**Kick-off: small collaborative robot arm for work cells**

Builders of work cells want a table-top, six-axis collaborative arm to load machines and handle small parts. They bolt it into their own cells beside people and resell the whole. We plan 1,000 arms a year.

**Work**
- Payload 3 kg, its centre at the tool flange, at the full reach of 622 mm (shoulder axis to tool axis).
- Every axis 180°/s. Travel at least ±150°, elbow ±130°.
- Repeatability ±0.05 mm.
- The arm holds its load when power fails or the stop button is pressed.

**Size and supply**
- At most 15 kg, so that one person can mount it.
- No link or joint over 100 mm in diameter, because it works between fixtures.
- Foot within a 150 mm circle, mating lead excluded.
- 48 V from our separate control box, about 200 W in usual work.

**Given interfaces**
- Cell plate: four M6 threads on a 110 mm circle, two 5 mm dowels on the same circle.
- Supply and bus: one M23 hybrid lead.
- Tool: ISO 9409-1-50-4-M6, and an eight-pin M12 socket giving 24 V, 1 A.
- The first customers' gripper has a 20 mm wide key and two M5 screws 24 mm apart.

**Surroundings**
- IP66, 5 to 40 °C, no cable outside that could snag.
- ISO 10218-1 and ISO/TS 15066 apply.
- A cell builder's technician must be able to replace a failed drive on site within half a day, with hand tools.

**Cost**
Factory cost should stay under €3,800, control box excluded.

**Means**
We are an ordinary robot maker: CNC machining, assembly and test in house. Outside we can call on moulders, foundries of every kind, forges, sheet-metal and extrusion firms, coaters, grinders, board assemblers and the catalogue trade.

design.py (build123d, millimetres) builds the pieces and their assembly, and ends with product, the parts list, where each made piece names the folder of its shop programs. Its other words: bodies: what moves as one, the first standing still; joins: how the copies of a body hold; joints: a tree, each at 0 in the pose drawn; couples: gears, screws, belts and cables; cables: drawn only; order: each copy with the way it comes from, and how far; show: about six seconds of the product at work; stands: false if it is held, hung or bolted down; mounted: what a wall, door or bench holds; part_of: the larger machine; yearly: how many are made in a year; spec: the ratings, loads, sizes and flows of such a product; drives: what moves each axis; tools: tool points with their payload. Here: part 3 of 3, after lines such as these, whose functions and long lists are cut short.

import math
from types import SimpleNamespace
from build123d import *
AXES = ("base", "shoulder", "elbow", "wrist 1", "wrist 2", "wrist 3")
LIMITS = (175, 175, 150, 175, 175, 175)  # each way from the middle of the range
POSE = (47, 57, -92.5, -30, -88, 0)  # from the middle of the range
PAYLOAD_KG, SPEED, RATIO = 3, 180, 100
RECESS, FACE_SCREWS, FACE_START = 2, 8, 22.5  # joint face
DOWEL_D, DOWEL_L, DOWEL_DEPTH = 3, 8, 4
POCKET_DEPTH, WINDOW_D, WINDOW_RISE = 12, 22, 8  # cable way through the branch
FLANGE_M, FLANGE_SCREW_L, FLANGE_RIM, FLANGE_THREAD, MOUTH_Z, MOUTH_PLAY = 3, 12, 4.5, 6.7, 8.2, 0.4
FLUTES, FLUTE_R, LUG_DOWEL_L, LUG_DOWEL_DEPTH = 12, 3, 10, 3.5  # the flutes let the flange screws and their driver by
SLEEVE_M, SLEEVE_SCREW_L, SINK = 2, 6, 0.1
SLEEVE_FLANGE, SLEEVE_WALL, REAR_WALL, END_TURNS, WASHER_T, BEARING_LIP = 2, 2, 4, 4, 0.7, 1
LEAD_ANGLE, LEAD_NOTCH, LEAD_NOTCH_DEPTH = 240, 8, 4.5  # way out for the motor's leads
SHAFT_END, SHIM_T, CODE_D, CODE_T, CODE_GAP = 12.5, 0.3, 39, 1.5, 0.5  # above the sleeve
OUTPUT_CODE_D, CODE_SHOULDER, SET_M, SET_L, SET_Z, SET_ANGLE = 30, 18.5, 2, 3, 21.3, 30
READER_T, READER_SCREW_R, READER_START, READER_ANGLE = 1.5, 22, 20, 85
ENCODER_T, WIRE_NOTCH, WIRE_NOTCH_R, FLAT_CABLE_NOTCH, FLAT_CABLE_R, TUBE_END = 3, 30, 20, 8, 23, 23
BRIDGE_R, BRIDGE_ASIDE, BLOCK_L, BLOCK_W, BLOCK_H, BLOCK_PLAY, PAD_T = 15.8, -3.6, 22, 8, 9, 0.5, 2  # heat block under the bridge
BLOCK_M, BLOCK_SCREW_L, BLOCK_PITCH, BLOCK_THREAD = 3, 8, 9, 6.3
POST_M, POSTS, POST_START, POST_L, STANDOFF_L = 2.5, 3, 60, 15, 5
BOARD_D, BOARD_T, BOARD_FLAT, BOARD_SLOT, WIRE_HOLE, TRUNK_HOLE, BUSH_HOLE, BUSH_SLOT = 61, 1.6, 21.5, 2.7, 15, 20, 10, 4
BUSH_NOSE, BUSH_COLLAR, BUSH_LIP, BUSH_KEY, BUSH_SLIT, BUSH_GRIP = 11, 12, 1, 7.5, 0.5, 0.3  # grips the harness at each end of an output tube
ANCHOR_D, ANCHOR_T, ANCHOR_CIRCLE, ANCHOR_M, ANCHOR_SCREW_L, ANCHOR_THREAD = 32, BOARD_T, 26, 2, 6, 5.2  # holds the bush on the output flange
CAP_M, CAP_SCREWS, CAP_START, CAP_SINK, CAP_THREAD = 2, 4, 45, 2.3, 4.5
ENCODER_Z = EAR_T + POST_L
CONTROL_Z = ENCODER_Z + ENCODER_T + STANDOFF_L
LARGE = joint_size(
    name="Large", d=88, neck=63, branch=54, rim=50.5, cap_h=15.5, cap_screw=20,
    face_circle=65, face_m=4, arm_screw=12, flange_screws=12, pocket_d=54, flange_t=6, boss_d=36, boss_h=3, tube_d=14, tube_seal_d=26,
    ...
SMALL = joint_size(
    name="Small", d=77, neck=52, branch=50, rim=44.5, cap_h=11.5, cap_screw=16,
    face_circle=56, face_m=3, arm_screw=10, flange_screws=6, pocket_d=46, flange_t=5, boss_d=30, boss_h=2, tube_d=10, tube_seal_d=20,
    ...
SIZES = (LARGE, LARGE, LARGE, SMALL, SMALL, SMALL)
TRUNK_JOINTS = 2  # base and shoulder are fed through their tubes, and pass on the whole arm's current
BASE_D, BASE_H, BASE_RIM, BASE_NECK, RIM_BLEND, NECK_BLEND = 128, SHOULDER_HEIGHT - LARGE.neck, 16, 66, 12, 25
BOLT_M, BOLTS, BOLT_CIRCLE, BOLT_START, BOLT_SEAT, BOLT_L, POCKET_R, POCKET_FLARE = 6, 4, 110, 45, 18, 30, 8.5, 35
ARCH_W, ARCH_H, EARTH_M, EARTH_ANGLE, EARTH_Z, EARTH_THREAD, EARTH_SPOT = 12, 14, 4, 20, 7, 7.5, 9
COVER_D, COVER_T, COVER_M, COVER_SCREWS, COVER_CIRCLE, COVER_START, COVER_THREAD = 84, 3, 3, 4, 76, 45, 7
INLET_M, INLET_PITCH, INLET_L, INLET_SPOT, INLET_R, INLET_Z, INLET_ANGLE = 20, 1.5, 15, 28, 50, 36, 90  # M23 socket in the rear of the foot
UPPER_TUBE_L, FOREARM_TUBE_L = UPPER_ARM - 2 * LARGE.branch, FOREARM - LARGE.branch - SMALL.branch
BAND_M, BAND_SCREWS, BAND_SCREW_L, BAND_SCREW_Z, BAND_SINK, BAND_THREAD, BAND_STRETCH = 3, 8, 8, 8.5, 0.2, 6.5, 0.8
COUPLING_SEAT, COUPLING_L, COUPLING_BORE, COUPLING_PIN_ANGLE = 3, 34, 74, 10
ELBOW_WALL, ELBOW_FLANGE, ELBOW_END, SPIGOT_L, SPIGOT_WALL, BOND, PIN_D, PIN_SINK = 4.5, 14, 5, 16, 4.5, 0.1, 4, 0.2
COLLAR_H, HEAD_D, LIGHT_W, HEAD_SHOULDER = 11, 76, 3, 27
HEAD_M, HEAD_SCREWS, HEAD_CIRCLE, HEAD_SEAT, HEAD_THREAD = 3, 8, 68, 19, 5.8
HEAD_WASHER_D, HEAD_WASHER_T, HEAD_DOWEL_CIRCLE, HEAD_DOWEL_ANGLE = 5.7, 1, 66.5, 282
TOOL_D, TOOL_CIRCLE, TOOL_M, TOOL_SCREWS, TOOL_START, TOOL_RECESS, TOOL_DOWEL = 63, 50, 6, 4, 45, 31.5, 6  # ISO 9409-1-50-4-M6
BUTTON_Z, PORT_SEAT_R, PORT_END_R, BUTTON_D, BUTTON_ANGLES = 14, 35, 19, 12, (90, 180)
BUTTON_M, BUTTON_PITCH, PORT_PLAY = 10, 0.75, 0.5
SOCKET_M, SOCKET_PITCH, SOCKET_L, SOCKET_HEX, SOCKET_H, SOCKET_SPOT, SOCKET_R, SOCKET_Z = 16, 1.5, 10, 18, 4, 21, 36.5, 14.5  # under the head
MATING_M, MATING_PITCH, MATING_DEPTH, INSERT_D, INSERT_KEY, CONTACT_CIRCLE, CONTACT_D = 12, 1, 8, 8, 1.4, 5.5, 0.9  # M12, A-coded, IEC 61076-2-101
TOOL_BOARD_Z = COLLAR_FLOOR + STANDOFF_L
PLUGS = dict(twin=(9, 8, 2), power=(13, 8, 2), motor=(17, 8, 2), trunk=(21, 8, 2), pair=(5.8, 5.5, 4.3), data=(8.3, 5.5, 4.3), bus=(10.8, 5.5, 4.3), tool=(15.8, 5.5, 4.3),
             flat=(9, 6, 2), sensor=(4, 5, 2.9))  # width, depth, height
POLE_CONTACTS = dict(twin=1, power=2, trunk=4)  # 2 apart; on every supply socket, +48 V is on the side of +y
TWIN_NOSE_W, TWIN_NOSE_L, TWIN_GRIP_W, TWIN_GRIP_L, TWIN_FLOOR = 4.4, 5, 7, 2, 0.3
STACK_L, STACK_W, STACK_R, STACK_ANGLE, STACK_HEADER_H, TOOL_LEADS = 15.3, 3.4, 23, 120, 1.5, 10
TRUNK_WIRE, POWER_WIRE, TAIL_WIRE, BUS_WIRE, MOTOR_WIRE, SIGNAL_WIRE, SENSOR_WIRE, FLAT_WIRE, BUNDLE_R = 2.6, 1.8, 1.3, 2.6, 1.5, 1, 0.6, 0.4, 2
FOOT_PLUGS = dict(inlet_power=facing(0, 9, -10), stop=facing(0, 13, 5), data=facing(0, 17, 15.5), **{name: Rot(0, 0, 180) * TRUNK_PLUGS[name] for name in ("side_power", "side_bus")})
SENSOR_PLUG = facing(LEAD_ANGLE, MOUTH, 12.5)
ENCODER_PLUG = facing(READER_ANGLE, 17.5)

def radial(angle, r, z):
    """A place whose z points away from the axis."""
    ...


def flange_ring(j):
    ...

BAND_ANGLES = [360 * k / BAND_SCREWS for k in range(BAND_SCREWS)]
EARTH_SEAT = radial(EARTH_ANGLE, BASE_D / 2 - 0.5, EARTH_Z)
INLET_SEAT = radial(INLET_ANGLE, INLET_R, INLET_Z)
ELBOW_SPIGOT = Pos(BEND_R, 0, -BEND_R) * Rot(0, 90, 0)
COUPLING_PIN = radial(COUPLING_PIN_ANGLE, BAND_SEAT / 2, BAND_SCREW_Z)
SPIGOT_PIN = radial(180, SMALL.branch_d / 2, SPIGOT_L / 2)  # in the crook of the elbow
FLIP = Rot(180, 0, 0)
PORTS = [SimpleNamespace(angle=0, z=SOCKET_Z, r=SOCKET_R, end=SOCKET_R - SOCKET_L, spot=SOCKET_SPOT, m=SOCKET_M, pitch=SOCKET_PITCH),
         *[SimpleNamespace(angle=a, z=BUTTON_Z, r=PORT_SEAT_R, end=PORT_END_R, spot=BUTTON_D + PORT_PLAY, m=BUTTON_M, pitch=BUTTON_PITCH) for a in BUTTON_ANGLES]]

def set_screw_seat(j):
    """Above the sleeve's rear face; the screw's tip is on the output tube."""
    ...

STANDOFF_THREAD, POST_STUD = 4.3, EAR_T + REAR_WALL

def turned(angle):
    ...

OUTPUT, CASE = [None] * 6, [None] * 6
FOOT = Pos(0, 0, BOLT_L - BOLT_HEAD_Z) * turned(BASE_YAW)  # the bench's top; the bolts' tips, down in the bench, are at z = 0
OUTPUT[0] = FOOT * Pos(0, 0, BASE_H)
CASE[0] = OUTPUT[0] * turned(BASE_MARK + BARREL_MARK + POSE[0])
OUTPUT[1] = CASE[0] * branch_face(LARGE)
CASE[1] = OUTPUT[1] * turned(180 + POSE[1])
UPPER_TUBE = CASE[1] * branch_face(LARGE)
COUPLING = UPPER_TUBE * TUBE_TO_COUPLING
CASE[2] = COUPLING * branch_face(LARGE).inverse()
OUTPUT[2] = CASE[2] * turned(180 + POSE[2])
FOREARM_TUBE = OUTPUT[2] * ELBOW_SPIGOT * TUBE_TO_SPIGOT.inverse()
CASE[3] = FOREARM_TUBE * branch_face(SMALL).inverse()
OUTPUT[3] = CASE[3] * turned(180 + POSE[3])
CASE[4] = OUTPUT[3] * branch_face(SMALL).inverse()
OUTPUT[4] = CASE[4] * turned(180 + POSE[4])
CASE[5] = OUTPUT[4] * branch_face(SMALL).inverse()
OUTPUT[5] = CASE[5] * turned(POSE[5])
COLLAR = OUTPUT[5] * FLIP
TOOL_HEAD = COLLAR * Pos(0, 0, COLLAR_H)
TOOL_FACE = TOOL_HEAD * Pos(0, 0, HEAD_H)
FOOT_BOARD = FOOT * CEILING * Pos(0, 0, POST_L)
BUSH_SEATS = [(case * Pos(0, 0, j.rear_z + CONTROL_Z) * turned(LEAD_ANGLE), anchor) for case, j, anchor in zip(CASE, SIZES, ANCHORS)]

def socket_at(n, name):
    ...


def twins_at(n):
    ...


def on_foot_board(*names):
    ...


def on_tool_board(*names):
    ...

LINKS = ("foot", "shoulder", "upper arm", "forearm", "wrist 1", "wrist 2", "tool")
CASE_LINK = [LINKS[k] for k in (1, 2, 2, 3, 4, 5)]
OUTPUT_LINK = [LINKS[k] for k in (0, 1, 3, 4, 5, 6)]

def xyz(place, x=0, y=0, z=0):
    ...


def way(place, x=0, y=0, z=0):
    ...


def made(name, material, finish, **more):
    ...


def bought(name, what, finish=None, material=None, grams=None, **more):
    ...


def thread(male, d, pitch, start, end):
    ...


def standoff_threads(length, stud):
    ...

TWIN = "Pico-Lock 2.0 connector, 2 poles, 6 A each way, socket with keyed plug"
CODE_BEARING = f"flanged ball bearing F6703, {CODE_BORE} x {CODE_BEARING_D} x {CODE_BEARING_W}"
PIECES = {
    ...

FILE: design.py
    **made("Trunk bush", "rubber NBR", "black rubber"),
    **made("Cable bush", "rubber NBR", "black rubber"),
    **made("Foot board", "FR4", "green plastic"),
    **bought("Encoder reader", "dual-track absolute encoder reader, 19 bit, 3.3 V", "black plastic", "FR4", 4),
    **bought("Code bearing inner ring", CODE_BEARING, "steel", "bearing steel 100Cr6", 1.5),
    **bought("Code bearing outer ring", CODE_BEARING, "steel", "bearing steel 100Cr6", 3),
    **bought("Heat pad", f"thermal gap pad {BLOCK_L} x {BLOCK_W} x {PAD_T}, 6 W/mK, insulating, adhesive on one side", "grey plastic", "silicone", 1.1),
    **bought("Post", f"brass standoff M2.5 x {POST_L}, male and female", "brass", "brass C360", 2, threads=standoff_threads(POST_L, POST_STUD)),
    **bought("Standoff", f"brass standoff M2.5 x {STANDOFF_L}, male and female", "brass", "brass C360", 1, threads=standoff_threads(STANDOFF_L, STANDOFF_L)),
    **bought("Trunk plug", "Pico-Lock 2.0 connector, 8 poles, 4 x 6 A each way, socket with keyed plug", "black plastic", "PA6-GF30 V0", 1),
    **bought("Power plug", "Pico-Lock 2.0 connector, 4 poles, 2 x 6 A each way, socket with keyed plug", "black plastic", "PA6-GF30 V0", 0.6),
    **bought("Twin socket", TWIN, "black plastic", "PA6-GF30 V0", 0.2),
    **bought("Twin plug", TWIN, "black plastic", "PA6-GF30 V0", 0.1),
    **bought("Motor plug", "Pico-Lock 2.0 connector, 6 poles, 2 x 6 A a phase, socket with keyed plug", "black plastic", "PA6-GF30 V0", 0.8),
    **bought("Bus plug", "JST GH connector, 6 poles, 1 A, socket with keyed plug", "white plastic", "PA6-GF30 V0", 0.3),
    **bought("Data plug", "JST GH connector, 4 poles, socket with keyed plug", "white plastic", "PA6-GF30 V0", 0.3),
    **bought("Stop plug", "JST GH connector, 2 poles, 1 A, socket with keyed plug", "white plastic", "PA6-GF30 V0", 0.2),
    **bought("Brake plug", "JST GH connector, 2 poles, 1 A, socket with keyed plug", "white plastic", "PA6-GF30 V0", 0.2),
    **bought("Button plug", "JST GH connector, 2 poles, socket with keyed plug", "white plastic", "PA6-GF30 V0", 0.2),
    **bought("Tool plug", f"JST GH connector, {TOOL_LEADS} poles, 2 x 1 A each way for the supply, socket with keyed plug", "white plastic", "PA6-GF30 V0", 0.4),
    **bought("Thermistor plug", "JST SH connector, 2 poles, socket with keyed plug", "white plastic", "PA6-GF30 V0", 0.1),
    **bought("Encoder plug", "FH12 flat cable connector, 10 poles", "white plastic", "PA6-GF30 V0", 0.2),
    **bought("Stack header", "pin header 2 x 12, 1.27 pitch", "black plastic", "PA6-GF30 V0", 0.4),
    **bought("Stack socket", "pin socket 2 x 12, 1.27 pitch", "black plastic", "PA6-GF30 V0", 0.5),
    **bought("Supply inlet", "M23 hybrid panel connector, IP67, 48 V 30 A, two stop and four bus contacts, with tails", "nickel", "zinc", 55,
             threads=[thread(True, INLET_M, INLET_PITCH, [0, 0, 0], [0, 0, -INLET_L])]),
    **bought("Head washer", f"bonded sealing washer M{HEAD_M}, {HEAD_WASHER_D} x {HEAD_WASHER_T}, captive on its screw", "steel", "stainless steel 304", 0.1),
    **bought("Button", "sealed push button M10, 24 V 0.1 A", "dark grey plastic", "stainless steel 304", 6, threads=[thread(True, BUTTON_M, BUTTON_PITCH, [0, 0, 0], [0, 0, -9])]),

    **bought("Tool socket", f"M12 panel socket, A-coded, 8 poles, 24 V 2 A, IP67, front mounting M{SOCKET_M} x {SOCKET_PITCH}, with leads", "nickel", "brass C360", 14,
             threads=[thread(True, SOCKET_M, SOCKET_PITCH, [0, 0, 0], [0, 0, -SOCKET_L]), thread(False, MATING_M, MATING_PITCH, [0, 0, SOCKET_H], [0, 0, SOCKET_H - MATING_DEPTH])]),
    **bought("Foot washer", f"ISO7089 M{BOLT_M}", "blackened steel"),
    **bought("Foot bolt", f"ISO4762 M{BOLT_M}x{BOLT_L}", "blackened steel", hosted=True),
    **bought("Earth screw", f"ISO7380 M{EARTH_M}x6", "blackened steel"),
    **bought("Plate screw", f"ISO4762 M{COVER_M}x10"),
    **bought("Dowel", f"ISO2338 {DOWEL_D}x{DOWEL_L}"),
    **bought("Lug dowel", f"ISO2338 {DOWEL_D}x{LUG_DOWEL_L}"),
    **bought("Head dowel", f"ISO2338 {DOWEL_D}x{DOWEL_L}"),
    **bought("Coupling pin", f"ISO2338 {DOWEL_D}x{DOWEL_L}"),
    **bought("Elbow pin", f"ISO2338 {PIN_D}x{DOWEL_L}"),
    **bought("Tool dowel", f"ISO2338 {TOOL_DOWEL}x12"),
    **bought("Set screw", f"ISO4026 M{SET_M}x{SET_L}"),
    **bought("Sleeve screw", f"ISO10642 M{SLEEVE_M}x{SLEEVE_SCREW_L}"),
    **bought("Block screw", f"ISO10642 M{BLOCK_M}x{BLOCK_SCREW_L}"),
    **bought("Reader screw", f"ISO4762 M{CAP_M}x4"),
    **bought("Anchor screw", f"ISO4762 M{ANCHOR_M}x{ANCHOR_SCREW_L}"),
    **bought("Board screw", f"ISO4762 M{POST_M}x5"),
    **bought("Upper arm screw", f"ISO4762 M{LARGE.face_m}x{LARGE.arm_screw}", "blackened steel"),
    **bought("Forearm screw", f"ISO4762 M{SMALL.face_m}x{SMALL.arm_screw}", "blackened steel"),
    **bought("Coupling screw", f"ISO10642 M{BAND_M}x{BAND_SCREW_L}"),
    **bought("Head screw", f"ISO4762 M{HEAD_M}x25", "blackened steel"),
    **bought("Adapter screw", f"ISO4762 M{TOOL_M}x12", "blackened steel")}


def named(piece, count, first=1):
    return [f"{piece}-{first + k}" for k in range(count)]


def parts_of(n):
    """The copies of joint n by kind: a name, or a list of names."""
    j, trunk = SIZES[n], n < TRUNK_JOINTS
    counts = {"flange screw": j.flange_screws, "housing screw": len(j.housing_angles), "hub screw": j.hub_screws, "hub dowel": 2, "spline screw": j.spline_screws, "cap screw": CAP_SCREWS,
              "ball inner ring": 2, "ball outer ring": 2, "sleeve screw": len(j.sleeve_angles), "post": POSTS, "standoff": 2 * POSTS, "board screw": POSTS, "reader screw": 2,
              "block screw": 2, "anchor screw": 2, "bush": 2, "bus plug": 2, "power plug": 2 if trunk else 1, "twin socket": 0 if trunk else 2, "twin plug": 0 if trunk else 2}
    shared = ("dowel", "lug dowel", "set screw", "sleeve screw", "post", "encoder reader", "reader screw", "code bearing inner ring", "code bearing outer ring", "heat block", "block screw",
              "heat pad", "standoff", "control board", "anchor plate", "anchor screw", "encoder plug", "thermistor plug", "stack header", "stack socket", "bus plug", "motor plug",
              "brake plug", "board screw")
    supply, place = (("Trunk board", "Trunk plug", "Trunk bush"), n) if trunk else (("Power board", "Power plug", "Cable bush"), n - TRUNK_JOINTS)
    kinds = [*[(name.partition(" ")[2], name, n % 3) for name in PIECES if name.startswith(j.name)], *[(kind, kind.capitalize(), n) for kind in shared],
             *[(kind, name, place) for kind, name in zip(("power board", "power plug", "bush"), supply)], *[(kind, kind.capitalize(), place) for kind in ("twin socket", "twin plug")]]
    return SimpleNamespace(**{kind.replace(" ", "_"): named(name, counts[kind], k * counts[kind] + 1) if kind in counts else f"{name}-{k + 1}" for kind, name, k in kinds})


def listed(*items):
    return [name for item in items for name in ([item] if isinstance(item, str) else item)]


PARTS = [parts_of(n) for n in range(6)]
TOOL_STANDOFFS, TOOL_BOARD_SCREWS = named("Standoff", POSTS, 12 * POSTS + 1), named("Board screw", POSTS, 6 * POSTS + 1)
TOOL_BOARD_PLUGS = ["Power plug-5", "Bus plug-13", "Tool plug-1", *named("Button plug", 2)]
FOOT_BOARD_POSTS, FOOT_BOARD_SCREWS = named("Post", POSTS, 6 * POSTS + 1), named("Board screw", POSTS, 7 * POSTS + 1)
FOOT_BOARD_PLUGS = [*named("Trunk plug", 2, 2 * TRUNK_JOINTS + 1), "Bus plug-14", "Data plug-1", "Stop plug-1"]
BODIES = {
    "foot": listed("Base-1", named("Foot washer", BOLTS), named("Foot bolt", BOLTS), "Earth screw-1", "Base plate-1", "Base gasket-1", named("Plate screw", COVER_SCREWS), "Supply inlet-1",
                   FOOT_BOARD_POSTS, "Foot board-1", FOOT_BOARD_PLUGS, FOOT_BOARD_SCREWS),
    "shoulder": [],
    "upper arm": listed("Upper arm tube-1", "Coupling-1", "Coupling pin-1", "Band-1", "Dowel-7", "Dowel-8", named("Upper arm screw", 2 * FACE_SCREWS), named("Coupling screw", BAND_SCREWS)),
    "forearm": listed("Elbow-1", "Forearm tube-1", "Elbow pin-1", "Dowel-9", named("Forearm screw", FACE_SCREWS)),
    "wrist 1": [],
    "wrist 2": [],
    "tool": listed("Collar-1", "Tool board-1", TOOL_STANDOFFS, TOOL_BOARD_SCREWS, TOOL_BOARD_PLUGS, "Light ring-1", "Tool head-1", "Head dowel-1", named("Head washer", HEAD_SCREWS),
                   named("Head screw", HEAD_SCREWS), named("Button", 2), "Tool socket-1", "Tool dowel-1", "Tool adapter-1", named("Adapter screw", TOOL_SCREWS))}
# Every screw takes medium threadlocker (the caps' screws a dry patch, as the liquid cracks ABS), and the faces between links take flange sealant; neither has a join
# "glue" on a round seat is retaining compound, which fills and seals the fit, and lets go when warmed.
JOINS = [["Elbow-1", "Forearm tube-1", "glue"], ["Elbow pin-1", "Elbow-1", "press"], ["Coupling-1", "Upper arm tube-1", "glue"], ["Coupling pin-1", "Coupling-1", "press"],
         ["Head dowel-1", "Collar-1", "press"], ["Dowel-7", PARTS[1].housing, "press"], ["Dowel-8", PARTS[2].housing, "press"],
         ["Dowel-9", PARTS[3].housing, "press"], ["Tool dowel-1", "Tool adapter-1", "press"], ["Band-1", "Upper arm tube-1", "press"],
         *[[name, "Tool board-1", "solder"] for name in TOOL_BOARD_PLUGS], *[[name, "Foot board-1", "solder"] for name in FOOT_BOARD_PLUGS]]
CARRIERS = ("Base-1", PARTS[0].housing, "Elbow-1", PARTS[4].housing, PARTS[5].housing, "Collar-1")
JOINTS, COUPLES, DRIVES = [], [], []
for n, (j, p, axis) in enumerate(zip(SIZES, PARTS, AXES)):
    output = listed(p.dowel, p.output_flange, p.flange_screw, p.output_tube, p.roller_inner_ring, p.flexspline, p.hub_screw, p.hub_dowel,
                    p.output_code_ring, p.set_screw, p.code_bearing_inner_ring, p.anchor_plate, p.anchor_screw, p.bush[1])
    spinning = listed(p.rotor_shaft, p.rotor, p.ball_inner_ring, p.wave_generator, p.shaft_clip, p.tube_seal, p.brake_hub, p.brake_disc, p.code_shim, p.motor_code_ring)
    BODIES[OUTPUT_LINK[n]] += output
    BODIES[CASE_LINK[n]] += [name for name in listed(*vars(p).values()) if name not in output + spinning]
    BODIES[f"{axis} rotor"] = spinning
    JOINS += [[p.dowel, CARRIERS[n], "press"], [p.lug_dowel, p.bearing_plate, "press"], *[[name, p.output_flange, "press"] for name in p.hub_dowel],
              [p.output_tube, p.output_flange, "glue"], [p.stator, p.motor_sleeve, "glue"], [p.shaft_seal, p.bearing_plate, "press"], [p.tube_seal, p.wave_generator, "press"],
              [p.wave_washer, p.motor_sleeve, "press"], *[[name, p.rotor_shaft, "press"] for name in listed(p.ball_inner_ring, p.wave_generator)],
              *[[name, p.rotor_shaft, "glue"] for name in (p.rotor, p.brake_hub, p.motor_code_ring)], [p.bush[0], p.control_board, "press"], [p.bush[1], p.anchor_plate, "press"],
              [p.code_bearing_inner_ring, p.output_code_ring, "press"], [p.code_bearing_outer_ring, p.encoder_flange, "glue"], [p.heat_pad, p.heat_block, "glue"],
              *[[name, p.control_board, "solder"] for name in (p.encoder_plug, p.thermistor_plug, p.stack_header)],
              *[[name, p.power_board, "solder"] for name in listed(p.power_plug, p.twin_socket, p.bus_plug, p.motor_plug, p.brake_plug, p.stack_socket)]]
    line = {"type": "hinge", "at": xyz(CASE[n], z=j.hub_z - j.bearing_w / 2), "axis": way(CASE[n], z=1)}
    JOINTS += [{"name": axis, "on": LINKS[n], "moves": LINKS[n + 1], **line, "range": [-LIMITS[n] - POSE[n], LIMITS[n] - POSE[n]]},
               {"name": f"{axis} rotor", "on": CASE_LINK[n], "moves": f"{axis} rotor", **line, "at": xyz(CASE[n], z=j.stator_z + j.stack / 2)}]
    # The rotor turns against the output; where the housing rides on the moving link, the output is the link before it.
    COUPLES.append({"follows": f"{axis} rotor", "drive": axis, "ratio": RATIO if CASE_LINK[n] == LINKS[n + 1] else -RATIO, "between": [p.wave_generator, p.flexspline], "unit": True})
    DRIVES.append({"joint": axis, "by": [p.stator, p.rotor], "rated": j.rated, "peak": j.peak, "speed": SPEED, "brake": True})


# ---------------------------------------------------------------- order of assembly
def put(names, place, travel):
    """A step along the place's z: from above if travel is positive, else from below."""
    return {"put": listed(names), "from": way(place, z=travel), "travel": abs(travel)}


def move(place, x=0, y=0, z=0):
    return [round(v, 3) for v in (place * Pos(x, y, z)).position - place.position]


def aside(name, first, *steps):
    return {"group": name, "steps": [{"put": listed(first)}, *steps]}


def bench_groups(n):
    """A drive is built, greased, run in and calibrated on the bench, as one unit from output flange to encoder; its housing and boards are made ready beside it."""
    j, p, axis, case = SIZES[n], PARTS[n], AXES[n], CASE[n]
    front, rear = zip(p.ball_inner_ring, p.ball_outer_ring)
    gear = ([p.roller_inner_ring, p.roller_outer_ring], p.flexspline, p.hub_screw, p.gear_spacer, p.circular_spline, f"@{axis} input", p.spline_screw, f"@{axis} motor")
    return [
        aside(f"{axis} shaft", p.rotor_shaft, put(front, case, -35)),
        aside(f"{axis} input", p.bearing_plate, put(p.lug_dowel, case, 6), put(p.shaft_seal, case, 15), put(f"@{axis} shaft", case, 40), {"put": [p.bearing_clip], "in_place": "wound"},
              put(p.rotor, case, 50), put(rear, case, 25), put(p.wave_generator, case, -25), put(p.shaft_clip, case, -8), put(p.tube_seal, case, -6)),
        aside(f"{axis} motor", p.motor_sleeve, put(p.stator, case, -35), put(p.wave_washer, case, -45)),
        aside(f"{axis} encoder", p.encoder_flange, put(p.heat_block, case, 5), put(p.block_screw, case, -10), put([p.code_bearing_inner_ring, p.code_bearing_outer_ring], case, -6),
              put(p.encoder_reader, case, -5), put(p.reader_screw, case, -8), put(p.output_code_ring, case, -12)),
        aside(f"{axis} drive", p.output_flange, put(p.hub_dowel, case, 8), put(p.output_tube, case, 10), *[put(item, case, j.rim_z + 10) for item in gear],
              *[put(item, case, 30) for item in (p.sleeve_screw, [p.brake, p.brake_disc, p.brake_hub], p.code_shim, p.motor_code_ring, p.post, f"@{axis} encoder")],
              put(p.set_screw, OUTPUT[n] * set_screw_seat(j), 6), put(p.standoff[:POSTS], case, 12),
              # its section of the harness is drawn through the tube, plug by plug, and anchored
              put(p.anchor_plate, case, -6), put(p.anchor_screw, case, -10), put(p.bush[1], case, -6)),
        aside(f"{axis} case", p.housing, put(p.output_seal, case, -8)),
        aside(f"{axis} control", p.control_board, put([p.stack_header, p.encoder_plug, p.thermistor_plug], case, 5)),
        aside(f"{axis} power", p.power_board, put(p.stack_socket, case, -5), put(listed(p.power_plug, p.twin_socket, p.bus_plug, p.motor_plug, p.brake_plug), case, 5))]


def mount(n):
    """The drive's leads are drawn through the link that it turns, whose housing is still empty and open; then it is screwed to that link.
    The screws are set in from the side, and the driver goes down the flutes."""
    seats = [OUTPUT[n] * place for place in flange_ring(SIZES[n])]
    return [put(PARTS[n].dowel, CASE[n], 10), put(f"@{AXES[n]} drive", CASE[n], 12),
            *[{"put": [name], "path": [move(seat, z=FLANGE_SCREW_L + 1), move(seat, x=20)]} for name, seat in zip(PARTS[n].flange_screw, seats)]]


def close(n, link, side=1):
    """Housing and drive slide together, with the neighbour's leads lying along the housing's wall, and are screwed from the cap's end.
    The encoder and the thermistor are plugged on top of the control board before the power board covers it."""
    p, case, clear = PARTS[n], CASE[n], SIZES[n].rim_z + 20
    return [put(f"@{link}", case, side * clear), put(p.housing_screw, case, clear),
            *[put(item, case, 30) for item in (f"@{AXES[n]} control", p.standoff[POSTS:], p.bush[0], p.heat_pad, f"@{AXES[n]} power", p.board_screw)],
            *[{"put": [name], "path": [move(socket, x=TWIN_NOSE_L + 1), move(socket, z=30)]} for name, socket in zip(p.twin_plug, twins_at(n))]]


# Every link gets its leads before a drive goes into its housing, and no cap goes on before the whole arm has run. Laying a lead has no step here
# To change a drive: caps and boards off at both ends of its leads, the housing's screws out, the links drawn apart, the flange's screws out.
ORDER = [
    *[group for n in range(6) for group in bench_groups(n)],
    aside("plate", "Base plate-1", put("Base gasket-1", FOOT, 5)),
    aside("foot board", "Foot board-1", put(FOOT_BOARD_PLUGS, FOOT_BOARD, 5)),
    aside("foot", "Base-1", put("Supply inlet-1", FOOT * INLET_SEAT, 35), put("Earth screw-1", FOOT * EARTH_SEAT, 10), *mount(0),
          *[put(item, FOOT_BOARD, BASE_H) for item in (FOOT_BOARD_POSTS, "@foot board", FOOT_BOARD_SCREWS)],  # inlet and base drive are plugged from below
          put("@plate", FOOT, -30), put(named("Plate screw", COVER_SCREWS), FOOT, -35)),
    aside("shoulder link", "@base case", *mount(1)),
    aside("elbow end", "@elbow case", put("Dowel-8", COUPLING, 10), put("Coupling-1", COUPLING, 10), put(named("Upper arm screw", FACE_SCREWS, FACE_SCREWS + 1), COUPLING, 45)),
    # the section from shoulder to elbow is drawn through both windows of this link
    aside("upper arm link", "@shoulder case", put("Dowel-7", UPPER_TUBE, 10), put("Upper arm tube-1", UPPER_TUBE, 10), put(named("Upper arm screw", FACE_SCREWS), UPPER_TUBE, UPPER_TUBE_L + 10),
          put("@elbow end", UPPER_TUBE, COUPLING_L + 5), put("Coupling pin-1", COUPLING * COUPLING_PIN, 12),
          *[put(name, COUPLING * radial(a, 0, 0), 12) for name, a in zip(named("Coupling screw", BAND_SCREWS), BAND_ANGLES)],
          {"put": ["Band-1"], "in_place": "threaded"}),  # it is stretched over the tube before the elbow end goes on, and slid back over the screws now
    aside("forearm link", "@wrist 1 case", put("Dowel-9", FOREARM_TUBE, 10), put("Forearm tube-1", FOREARM_TUBE, 10), put(named("Forearm screw", FACE_SCREWS), FOREARM_TUBE, FOREARM_TUBE_L + 10),
          put("Elbow-1", FOREARM_TUBE, 25), put("Elbow pin-1", OUTPUT[2] * ELBOW_SPIGOT * SPIGOT_PIN, 12), *mount(2)),
    aside("wrist 1 link", "@wrist 2 case", *mount(3)),
    aside("wrist 2 link", "@wrist 3 case", *mount(4)),
    aside("tool board", "Tool board-1", put(TOOL_BOARD_PLUGS, COLLAR, 5)),
    aside("head", "Tool head-1", put("Light ring-1", COLLAR, -8),
          *[put(name, TOOL_HEAD * radial(port.angle, 0, 0), 22) for name, port in zip(("Tool socket-1", "Button-1", "Button-2"), PORTS)]),
    aside("adapter", "Tool adapter-1", put("Tool dowel-1", COLLAR, -10)),
    aside("tool link", "Collar-1", put("Head dowel-1", COLLAR, 8), *mount(5), put(TOOL_STANDOFFS, COLLAR, 12), put("@tool board", COLLAR, 8), put(TOOL_BOARD_SCREWS, COLLAR, 10),
          put("@head", COLLAR, 15), put(named("Head washer", HEAD_SCREWS), COLLAR, 20), put(named("Head screw", HEAD_SCREWS), COLLAR, 45)),
    {"put": ["@foot"]}, put(named("Foot washer", BOLTS), FOOT, 70), put(named("Foot bolt", BOLTS), FOOT, 90),
    *[step for n in range(6) for step in close(n, f"{LINKS[n + 1]} link", 1 if CASE_LINK[n] == LINKS[n + 1] else -1)],
    *[put(item, case, 30) for p, case in zip(PARTS, CASE) for item in (p.cap_ring, p.cap, p.cap_screw)],
    put("@adapter", COLLAR, 12), put(named("Adapter screw", TOOL_SCREWS), COLLAR, 25)]


# ---------------------------------------------------------------- cables
def spot(body, place, at, heading):
    return [body, xyz(place, *at), way(place, *heading)]


def backward(run):
    return [[body, at, [-v for v in heading]] for body, at, heading in reversed(run)]


DOWN, OUT, BEND = (0, 0, -1), (1, 0, 0), 3.2  # a bend's radius, in wire diameters
ARCH, SUPPLY_ARCH = 0.3, 0.7  # the slope at which a wire leaves its plug, to clear the edge of the board's hole
# pole: its side of every supply socket; angle: from the key of the bushes; y: its place beside the motor
RED, BLACK, BLUE = CORES = [SimpleNamespace(finish=f"{colour} plastic", plug=plug_, pole=pole, angle=angle, y=y)
                            for colour, plug_, pole, angle, y in (("red", "power", 1, 120, 4.4), ("black", "power", -1, 240, 1.6), ("blue", "bus", 0, 0, -3))]


def from_plug(body, place, kind, across, rise=0):
    return spot(body, place, (TWIN_GRIP_L * (kind == "twin"), across, max(PLUGS[kind][2], TRUNK_WIRE) / 2), (1, 0, rise))


def contacts(kind, core):
    """How far across a plug of this kind the core lies; the bus cable has a plug of its own."""
    return (kind, core.pole * POLE_CONTACTS[kind]) if core.pole else ("bus", 0)


def in_bundle(body, place, z, core, heading=-1, spread=1):
    return spot(body, place * turned(core.angle), (spread * BUNDLE_R, 0, z), (0, 0, heading))


def through_tube(n, core):
    """From the power board down the output tube. A bush grips the wires at each end, and only the length between them twists; it is laid with 0.5 of slack."""
    j, body, near, far = SIZES[n], CASE_LINK[n], BUSH_SEATS[n][0], BUSH_SEATS[n][1] * FLIP
    kind, across = contacts("trunk" if n < TRUNK_JOINTS else "twin", core)
    socket = twins_at(n)[CORES.index(core)] if kind == "twin" else socket_at(n, f"tube_{core.plug}")
    twist = (near.inverse() * far).orientation.Z
    return [from_plug(body, socket, kind, across, SUPPLY_ARCH if core.pole else ARCH), in_bundle(body, near, BOARD_T, core), in_bundle(body, near, TUBE_END - CONTROL_Z, core),
            in_bundle(OUTPUT_LINK[n], near * turned(twist / 2), -(j.rear_z + CONTROL_Z) / 2, core, spread=1.1),
            in_bundle(OUTPUT_LINK[n], far, j.boss_h, core), in_bundle(OUTPUT_LINK[n], far, -BOARD_T - BUSH_LIP, core)]


def twin_tail(n, core):
    """Spliced to its wire above the bush; it goes to the same pole of the other twin plug."""
    socket = twins_at(n)[1 - CORES.index(core)]
    return {"d": TAIL_WIRE, "finish": core.finish, "through": [from_plug(CASE_LINK[n], socket, *contacts("twin", core), ARCH), in_bundle(CASE_LINK[n], BUSH_SEATS[n][0], BOARD_T + BUSH_LIP, core)]}


def beside_motor(n, core, d):
    """From the power board along the motor sleeve to the window in the branch."""
    j, socket, (kind, across) = SIZES[n], socket_at(n, f"side_{core.plug}"), contacts("trunk" if n < TRUNK_JOINTS else "power", core)
    return [from_plug(CASE_LINK[n], socket, kind, across),
            spot(CASE_LINK[n], socket, (BEND * d, across - math.copysign(d, core.y), PLUGS[kind][2] / 2 - BEND * d), DOWN),
            spot(CASE_LINK[n], CASE[n], (j.lug_circle / 2, core.y, j.rear_z - 1), DOWN),
            spot(CASE_LINK[n], CASE[n], (j.lug_circle / 2, core.y, j.neck + WINDOW_RISE + 6), DOWN)]


def in_foot(core, d):
    """From the foot board round its flat, and back above it."""
    (socket,), (kind, across), turn = on_foot_board(f"side_{core.plug}"), contacts("trunk", core), BEND * d
    level = max(PLUGS[kind][2], TRUNK_WIRE) / 2
    return [from_plug("foot", socket, kind, across), spot("foot", socket, (turn, across, level - turn), DOWN), spot("foot", socket, (1, across, level - 2 * turn + 0.8), (-1, 0, -0.15))]


def harness(core):
    """Seven sections, each with plugs at both ends: from the foot board from drive to drive to the tool board."""
    sizes = [BUS_WIRE if core is BLUE else TRUNK_WIRE if k < TRUNK_JOINTS else POWER_WIRE for k in range(7)]
    side = lambda n, section: beside_motor(n, core, sizes[section])
    along = lambda body, tube, *places: [in_bundle(body, tube * turned(LEAD_ANGLE), z, core, math.copysign(1, places[1] - places[0]), 1.5) for z in places]
    tool = from_plug("tool", *on_tool_board(f"tube_{core.plug}"), *contacts("power", core))
    runs = [[*in_foot(core, sizes[0]), *backward(through_tube(0, core))],
            [*side(0, 1), *backward(through_tube(1, core))],
            [*side(1, 2), *along("upper arm", UPPER_TUBE, -4, UPPER_TUBE_L + 4), *backward(side(2, 2))],
            [*through_tube(2, core), *along("forearm", FOREARM_TUBE, FOREARM_TUBE_L, -4), *backward(side(3, 3))],
            [*through_tube(3, core), *backward(side(4, 4))],
            [*through_tube(4, core), *backward(side(5, 5))],
            [*through_tube(5, core), *backward([tool])]]
    return [{"d": d, "finish": core.finish, "through": run} for d, run in zip(sizes, runs)]


def inlet_tail(name, kind, across, d, finish):
    """From a plug on the foot board to the back of the supply inlet."""
    aside_ = (FOOT_PLUGS[name].position.Y + across) / 2.5
    return {"d": d, "finish": finish, "through": [from_plug("foot", *on_foot_board(name), kind, across), spot("foot", FOOT * INLET_SEAT, (0, -aside_, -INLET_L), (0, 0, 1))]}


def drive_leads(n):
    """Three phases, the brake's pair, the thermistor's pair and the encoder's flat cable."""
    j, body = SIZES[n], CASE_LINK[n]
    rear = CASE[n] * Pos(0, 0, j.rear_z)
    side, lead_r = rear * turned(LEAD_ANGLE), j.brake_d / 2 + 2
    motor, stop, sensor = socket_at(n, "motor"), socket_at(n, "brake"), rear * Pos(0, 0, CONTROL_Z + BOARD_T + PLUGS["sensor"][2] / 2) * SENSOR_PLUG
    phases = [{"d": MOTOR_WIRE, "finish": f"{colour} plastic", "through": [
        from_plug(body, motor, "motor", 4 * k), spot(body, motor, (5, 4 * k, -4), DOWN), spot(body, side, (lead_r, 1.6 * k, 2), DOWN), spot(body, side, (lead_r, 1.6 * k, -REAR_WALL - 1), DOWN)]}
        for k, colour in ((-1, "yellow"), (0, "green"), (1, "blue"))]
    pair = [{"d": SIGNAL_WIRE, "finish": f"{colour} plastic", "through": [
        from_plug(body, stop, "pair", 0.6 * k), spot(body, stop, (4.5, 0.6 * k, -2.4), DOWN), spot(body, side * turned(18 + 1.5 * k), (j.brake_d / 2 + 3.5, 0, 6.5), DOWN),
        spot(body, side * turned(18 + 1.5 * k), (j.brake_d / 2, 0, 3), (-1, 0, 0))]} for k, colour in ((-1, "red"), (1, "black"))]
    thermistor = [{"d": SENSOR_WIRE, "finish": "white plastic", "through": [
        spot(body, sensor, (0, k / 2, 0), OUT), spot(body, sensor, (3.4, k / 2 - 1.5, -3.4), DOWN), spot(body, side, (lead_r + 1.5, k, 2), DOWN), spot(body, side, (lead_r + 1.3, k, -REAR_WALL - 1), DOWN)]}
        for k in (-1, 1)]
    reader, low, high = rear * turned(READER_ANGLE), ENCODER_Z - READER_T / 2, CONTROL_Z + BOARD_T + PLUGS["flat"][2] / 2
    # it comes up through the notches of flange and board, in a loop that lets it be drawn 5 back from its socket
    flat = {"d": FLAT_WIRE, "finish": "white plastic", "through": [
        spot(body, reader, (CODE_D / 2, 0, low), OUT), spot(body, reader, (FLAT_CABLE_R + (high - low) / 2, 0, (high + low) / 2), (0, 0, 1)),
        spot(body, reader, (FLAT_CABLE_R, 0, high), (-1, 0, 0)), spot(body, rear * ENCODER_PLUG, (0, 0, high), (-1, 0, 0))]}
    return [*phases, *pair, *thermistor, flat]


def port_leads(port, kind, loop_z, places):
    """From a button or the tool socket once round the head to its plug on the tool board: long enough to be plugged with the head held 60 off the collar."""
    frame, low, r = COLLAR * turned(port.angle), TOOL_BOARD_Z + BOARD_T + PLUGS[kind][2] / 2, 11
    line = [(port.end, 0, COLLAR_H + port.z, 180), (-r / 2, r, loop_z, 180), (-1.5 * r, 0, loop_z, 270), (-r / 2, -r, loop_z - 1, 0), (PORT_END_R - 1, 0, low, 0)]
    return [{"d": SIGNAL_WIRE, "finish": "white plastic", "through": [spot("tool", frame * Pos(x, y, z) * turned(heading), (0, across, 0), OUT) for x, y, z, heading in line]} for across in places]


# Rails, all from the control box through the supply inlet and the foot board; the box has the mains fuse, a fuse for each rail and the resistor that takes the braking energy:
#   48 V for the bridges and the tool board, 4 A usual and 24 A peak: red and black wires from drive to drive, 2 mm2 up to the shoulder and 1 mm2 (12 A) beyond.
#     The controller shares these limits among the axes.
#   48 V 0.4 A for the drives' logic, and 48 V 0.9 A for the brakes: two cores of the bus cable, each through its own channel of the box's stop relay.
#     The stop button opens all three rails. No motor can feed the last two, so gate drivers and brake coils go dead whatever the firmware does.
#   12 V 0.5 A, stepped down from the logic rail on each power board: gate drivers. From it 3.3 V 0.5 A, through the stack plug: controller, EtherCAT slave and encoder reader.
#   24 V 1.5 A, stepped down on the tool board and limited to 1.8 A: tool socket and the ring's lamps. Beside it 3.3 V 0.5 A: controller, EtherCAT slave and buttons.
# Each motor (large 6 A rated, 11 A peak; small 2 A, 5.5 A): three-phase bridge on its power board, by three wires to the motor plug; its thermistor by a pair to the control board.
# Each brake (48 V 0.15 A to pull in, then held at 40 %, 1.2 W): low-side switch on its power board, by a pair to the brake plug.
# Each encoder reader (both rings): SPI input of its control board, by a flat cable. Buttons and tool socket: inputs and outputs of the tool board.
# Bus: four EtherCAT cores in the blue cable, through the foot board's 1500 V transformer, chokes and clamps, into port 0 of each drive and out of port 1, ending on the tool board.
# Each supply pole and each phase is one wire, spliced to a short tail for each of its contacts; only the tails to a second plug are drawn
CABLES = [*[cable for core in CORES for cable in harness(core)], *[twin_tail(n, core) for n in range(TRUNK_JOINTS, 6) for core in (RED, BLACK)],
          *[inlet_tail("inlet_power", *contacts("trunk", core), TRUNK_WIRE, core.finish) for core in (RED, BLACK)], inlet_tail("data", "data", 0, BUS_WIRE, BLUE.finish),
          *[inlet_tail("stop", "pair", across, SIGNAL_WIRE, "yellow plastic") for across in (-0.6, 0.6)], *[cable for n in range(6) for cable in drive_leads(n)],
          *port_leads(PORTS[0], "tool", 32, [1.1 * (k - (TOOL_LEADS - 1) / 2) for k in range(TOOL_LEADS)]),  # two leads from each of the socket's supply contacts
          *[cable for port, z in zip(PORTS[1:], (27, 24)) for cable in port_leads(port, "pair", z, (-0.6, 0.6))]]

product = {
    "name": "Six-axis collaborative robot arm, 3 kg, 622 mm",
    "yearly": 1000,
    "pieces": PIECES,
    "bodies": BODIES,
    "joins": JOINS,
    "joints": JOINTS,
    "couples": COUPLES,
    "drives": DRIVES,
    "tools": [{"on": "Tool head-1", "at": xyz(TOOL_FACE), "payload_kg": PAYLOAD_KG}],
    "cables": CABLES,
    "order": ORDER,
    "show": [{"move": dict(zip(AXES, angles)), "seconds": seconds} for angles, seconds in (
        ((-60, -75, 10, 19.5, -2, -90), 1.3), ((-60, -100, 5, -10.5, -2, -90), 0.7), ((30, -60, 35, 45, 60, 0), 1.1), ((120, -100, 5, -10.5, -2, 100), 1.2), ((0, 0, 0, 0, 0, 0), 1.8))],
    "stands": False,
    "part_of": "robot work cell",
    "mounted": ["Base-1", *named("Foot bolt", BOLTS)],
    "spec": {"grams": 15000, "volts": 48, "watts": 200, "ip": 66, "mates": [["Base-1", f"PCD {BOLT_CIRCLE}"], ["Tool head-1", f"PCD {TOOL_CIRCLE}"], ["Tool socket-1", f"M{MATING_M}x{MATING_PITCH}"]]},
}
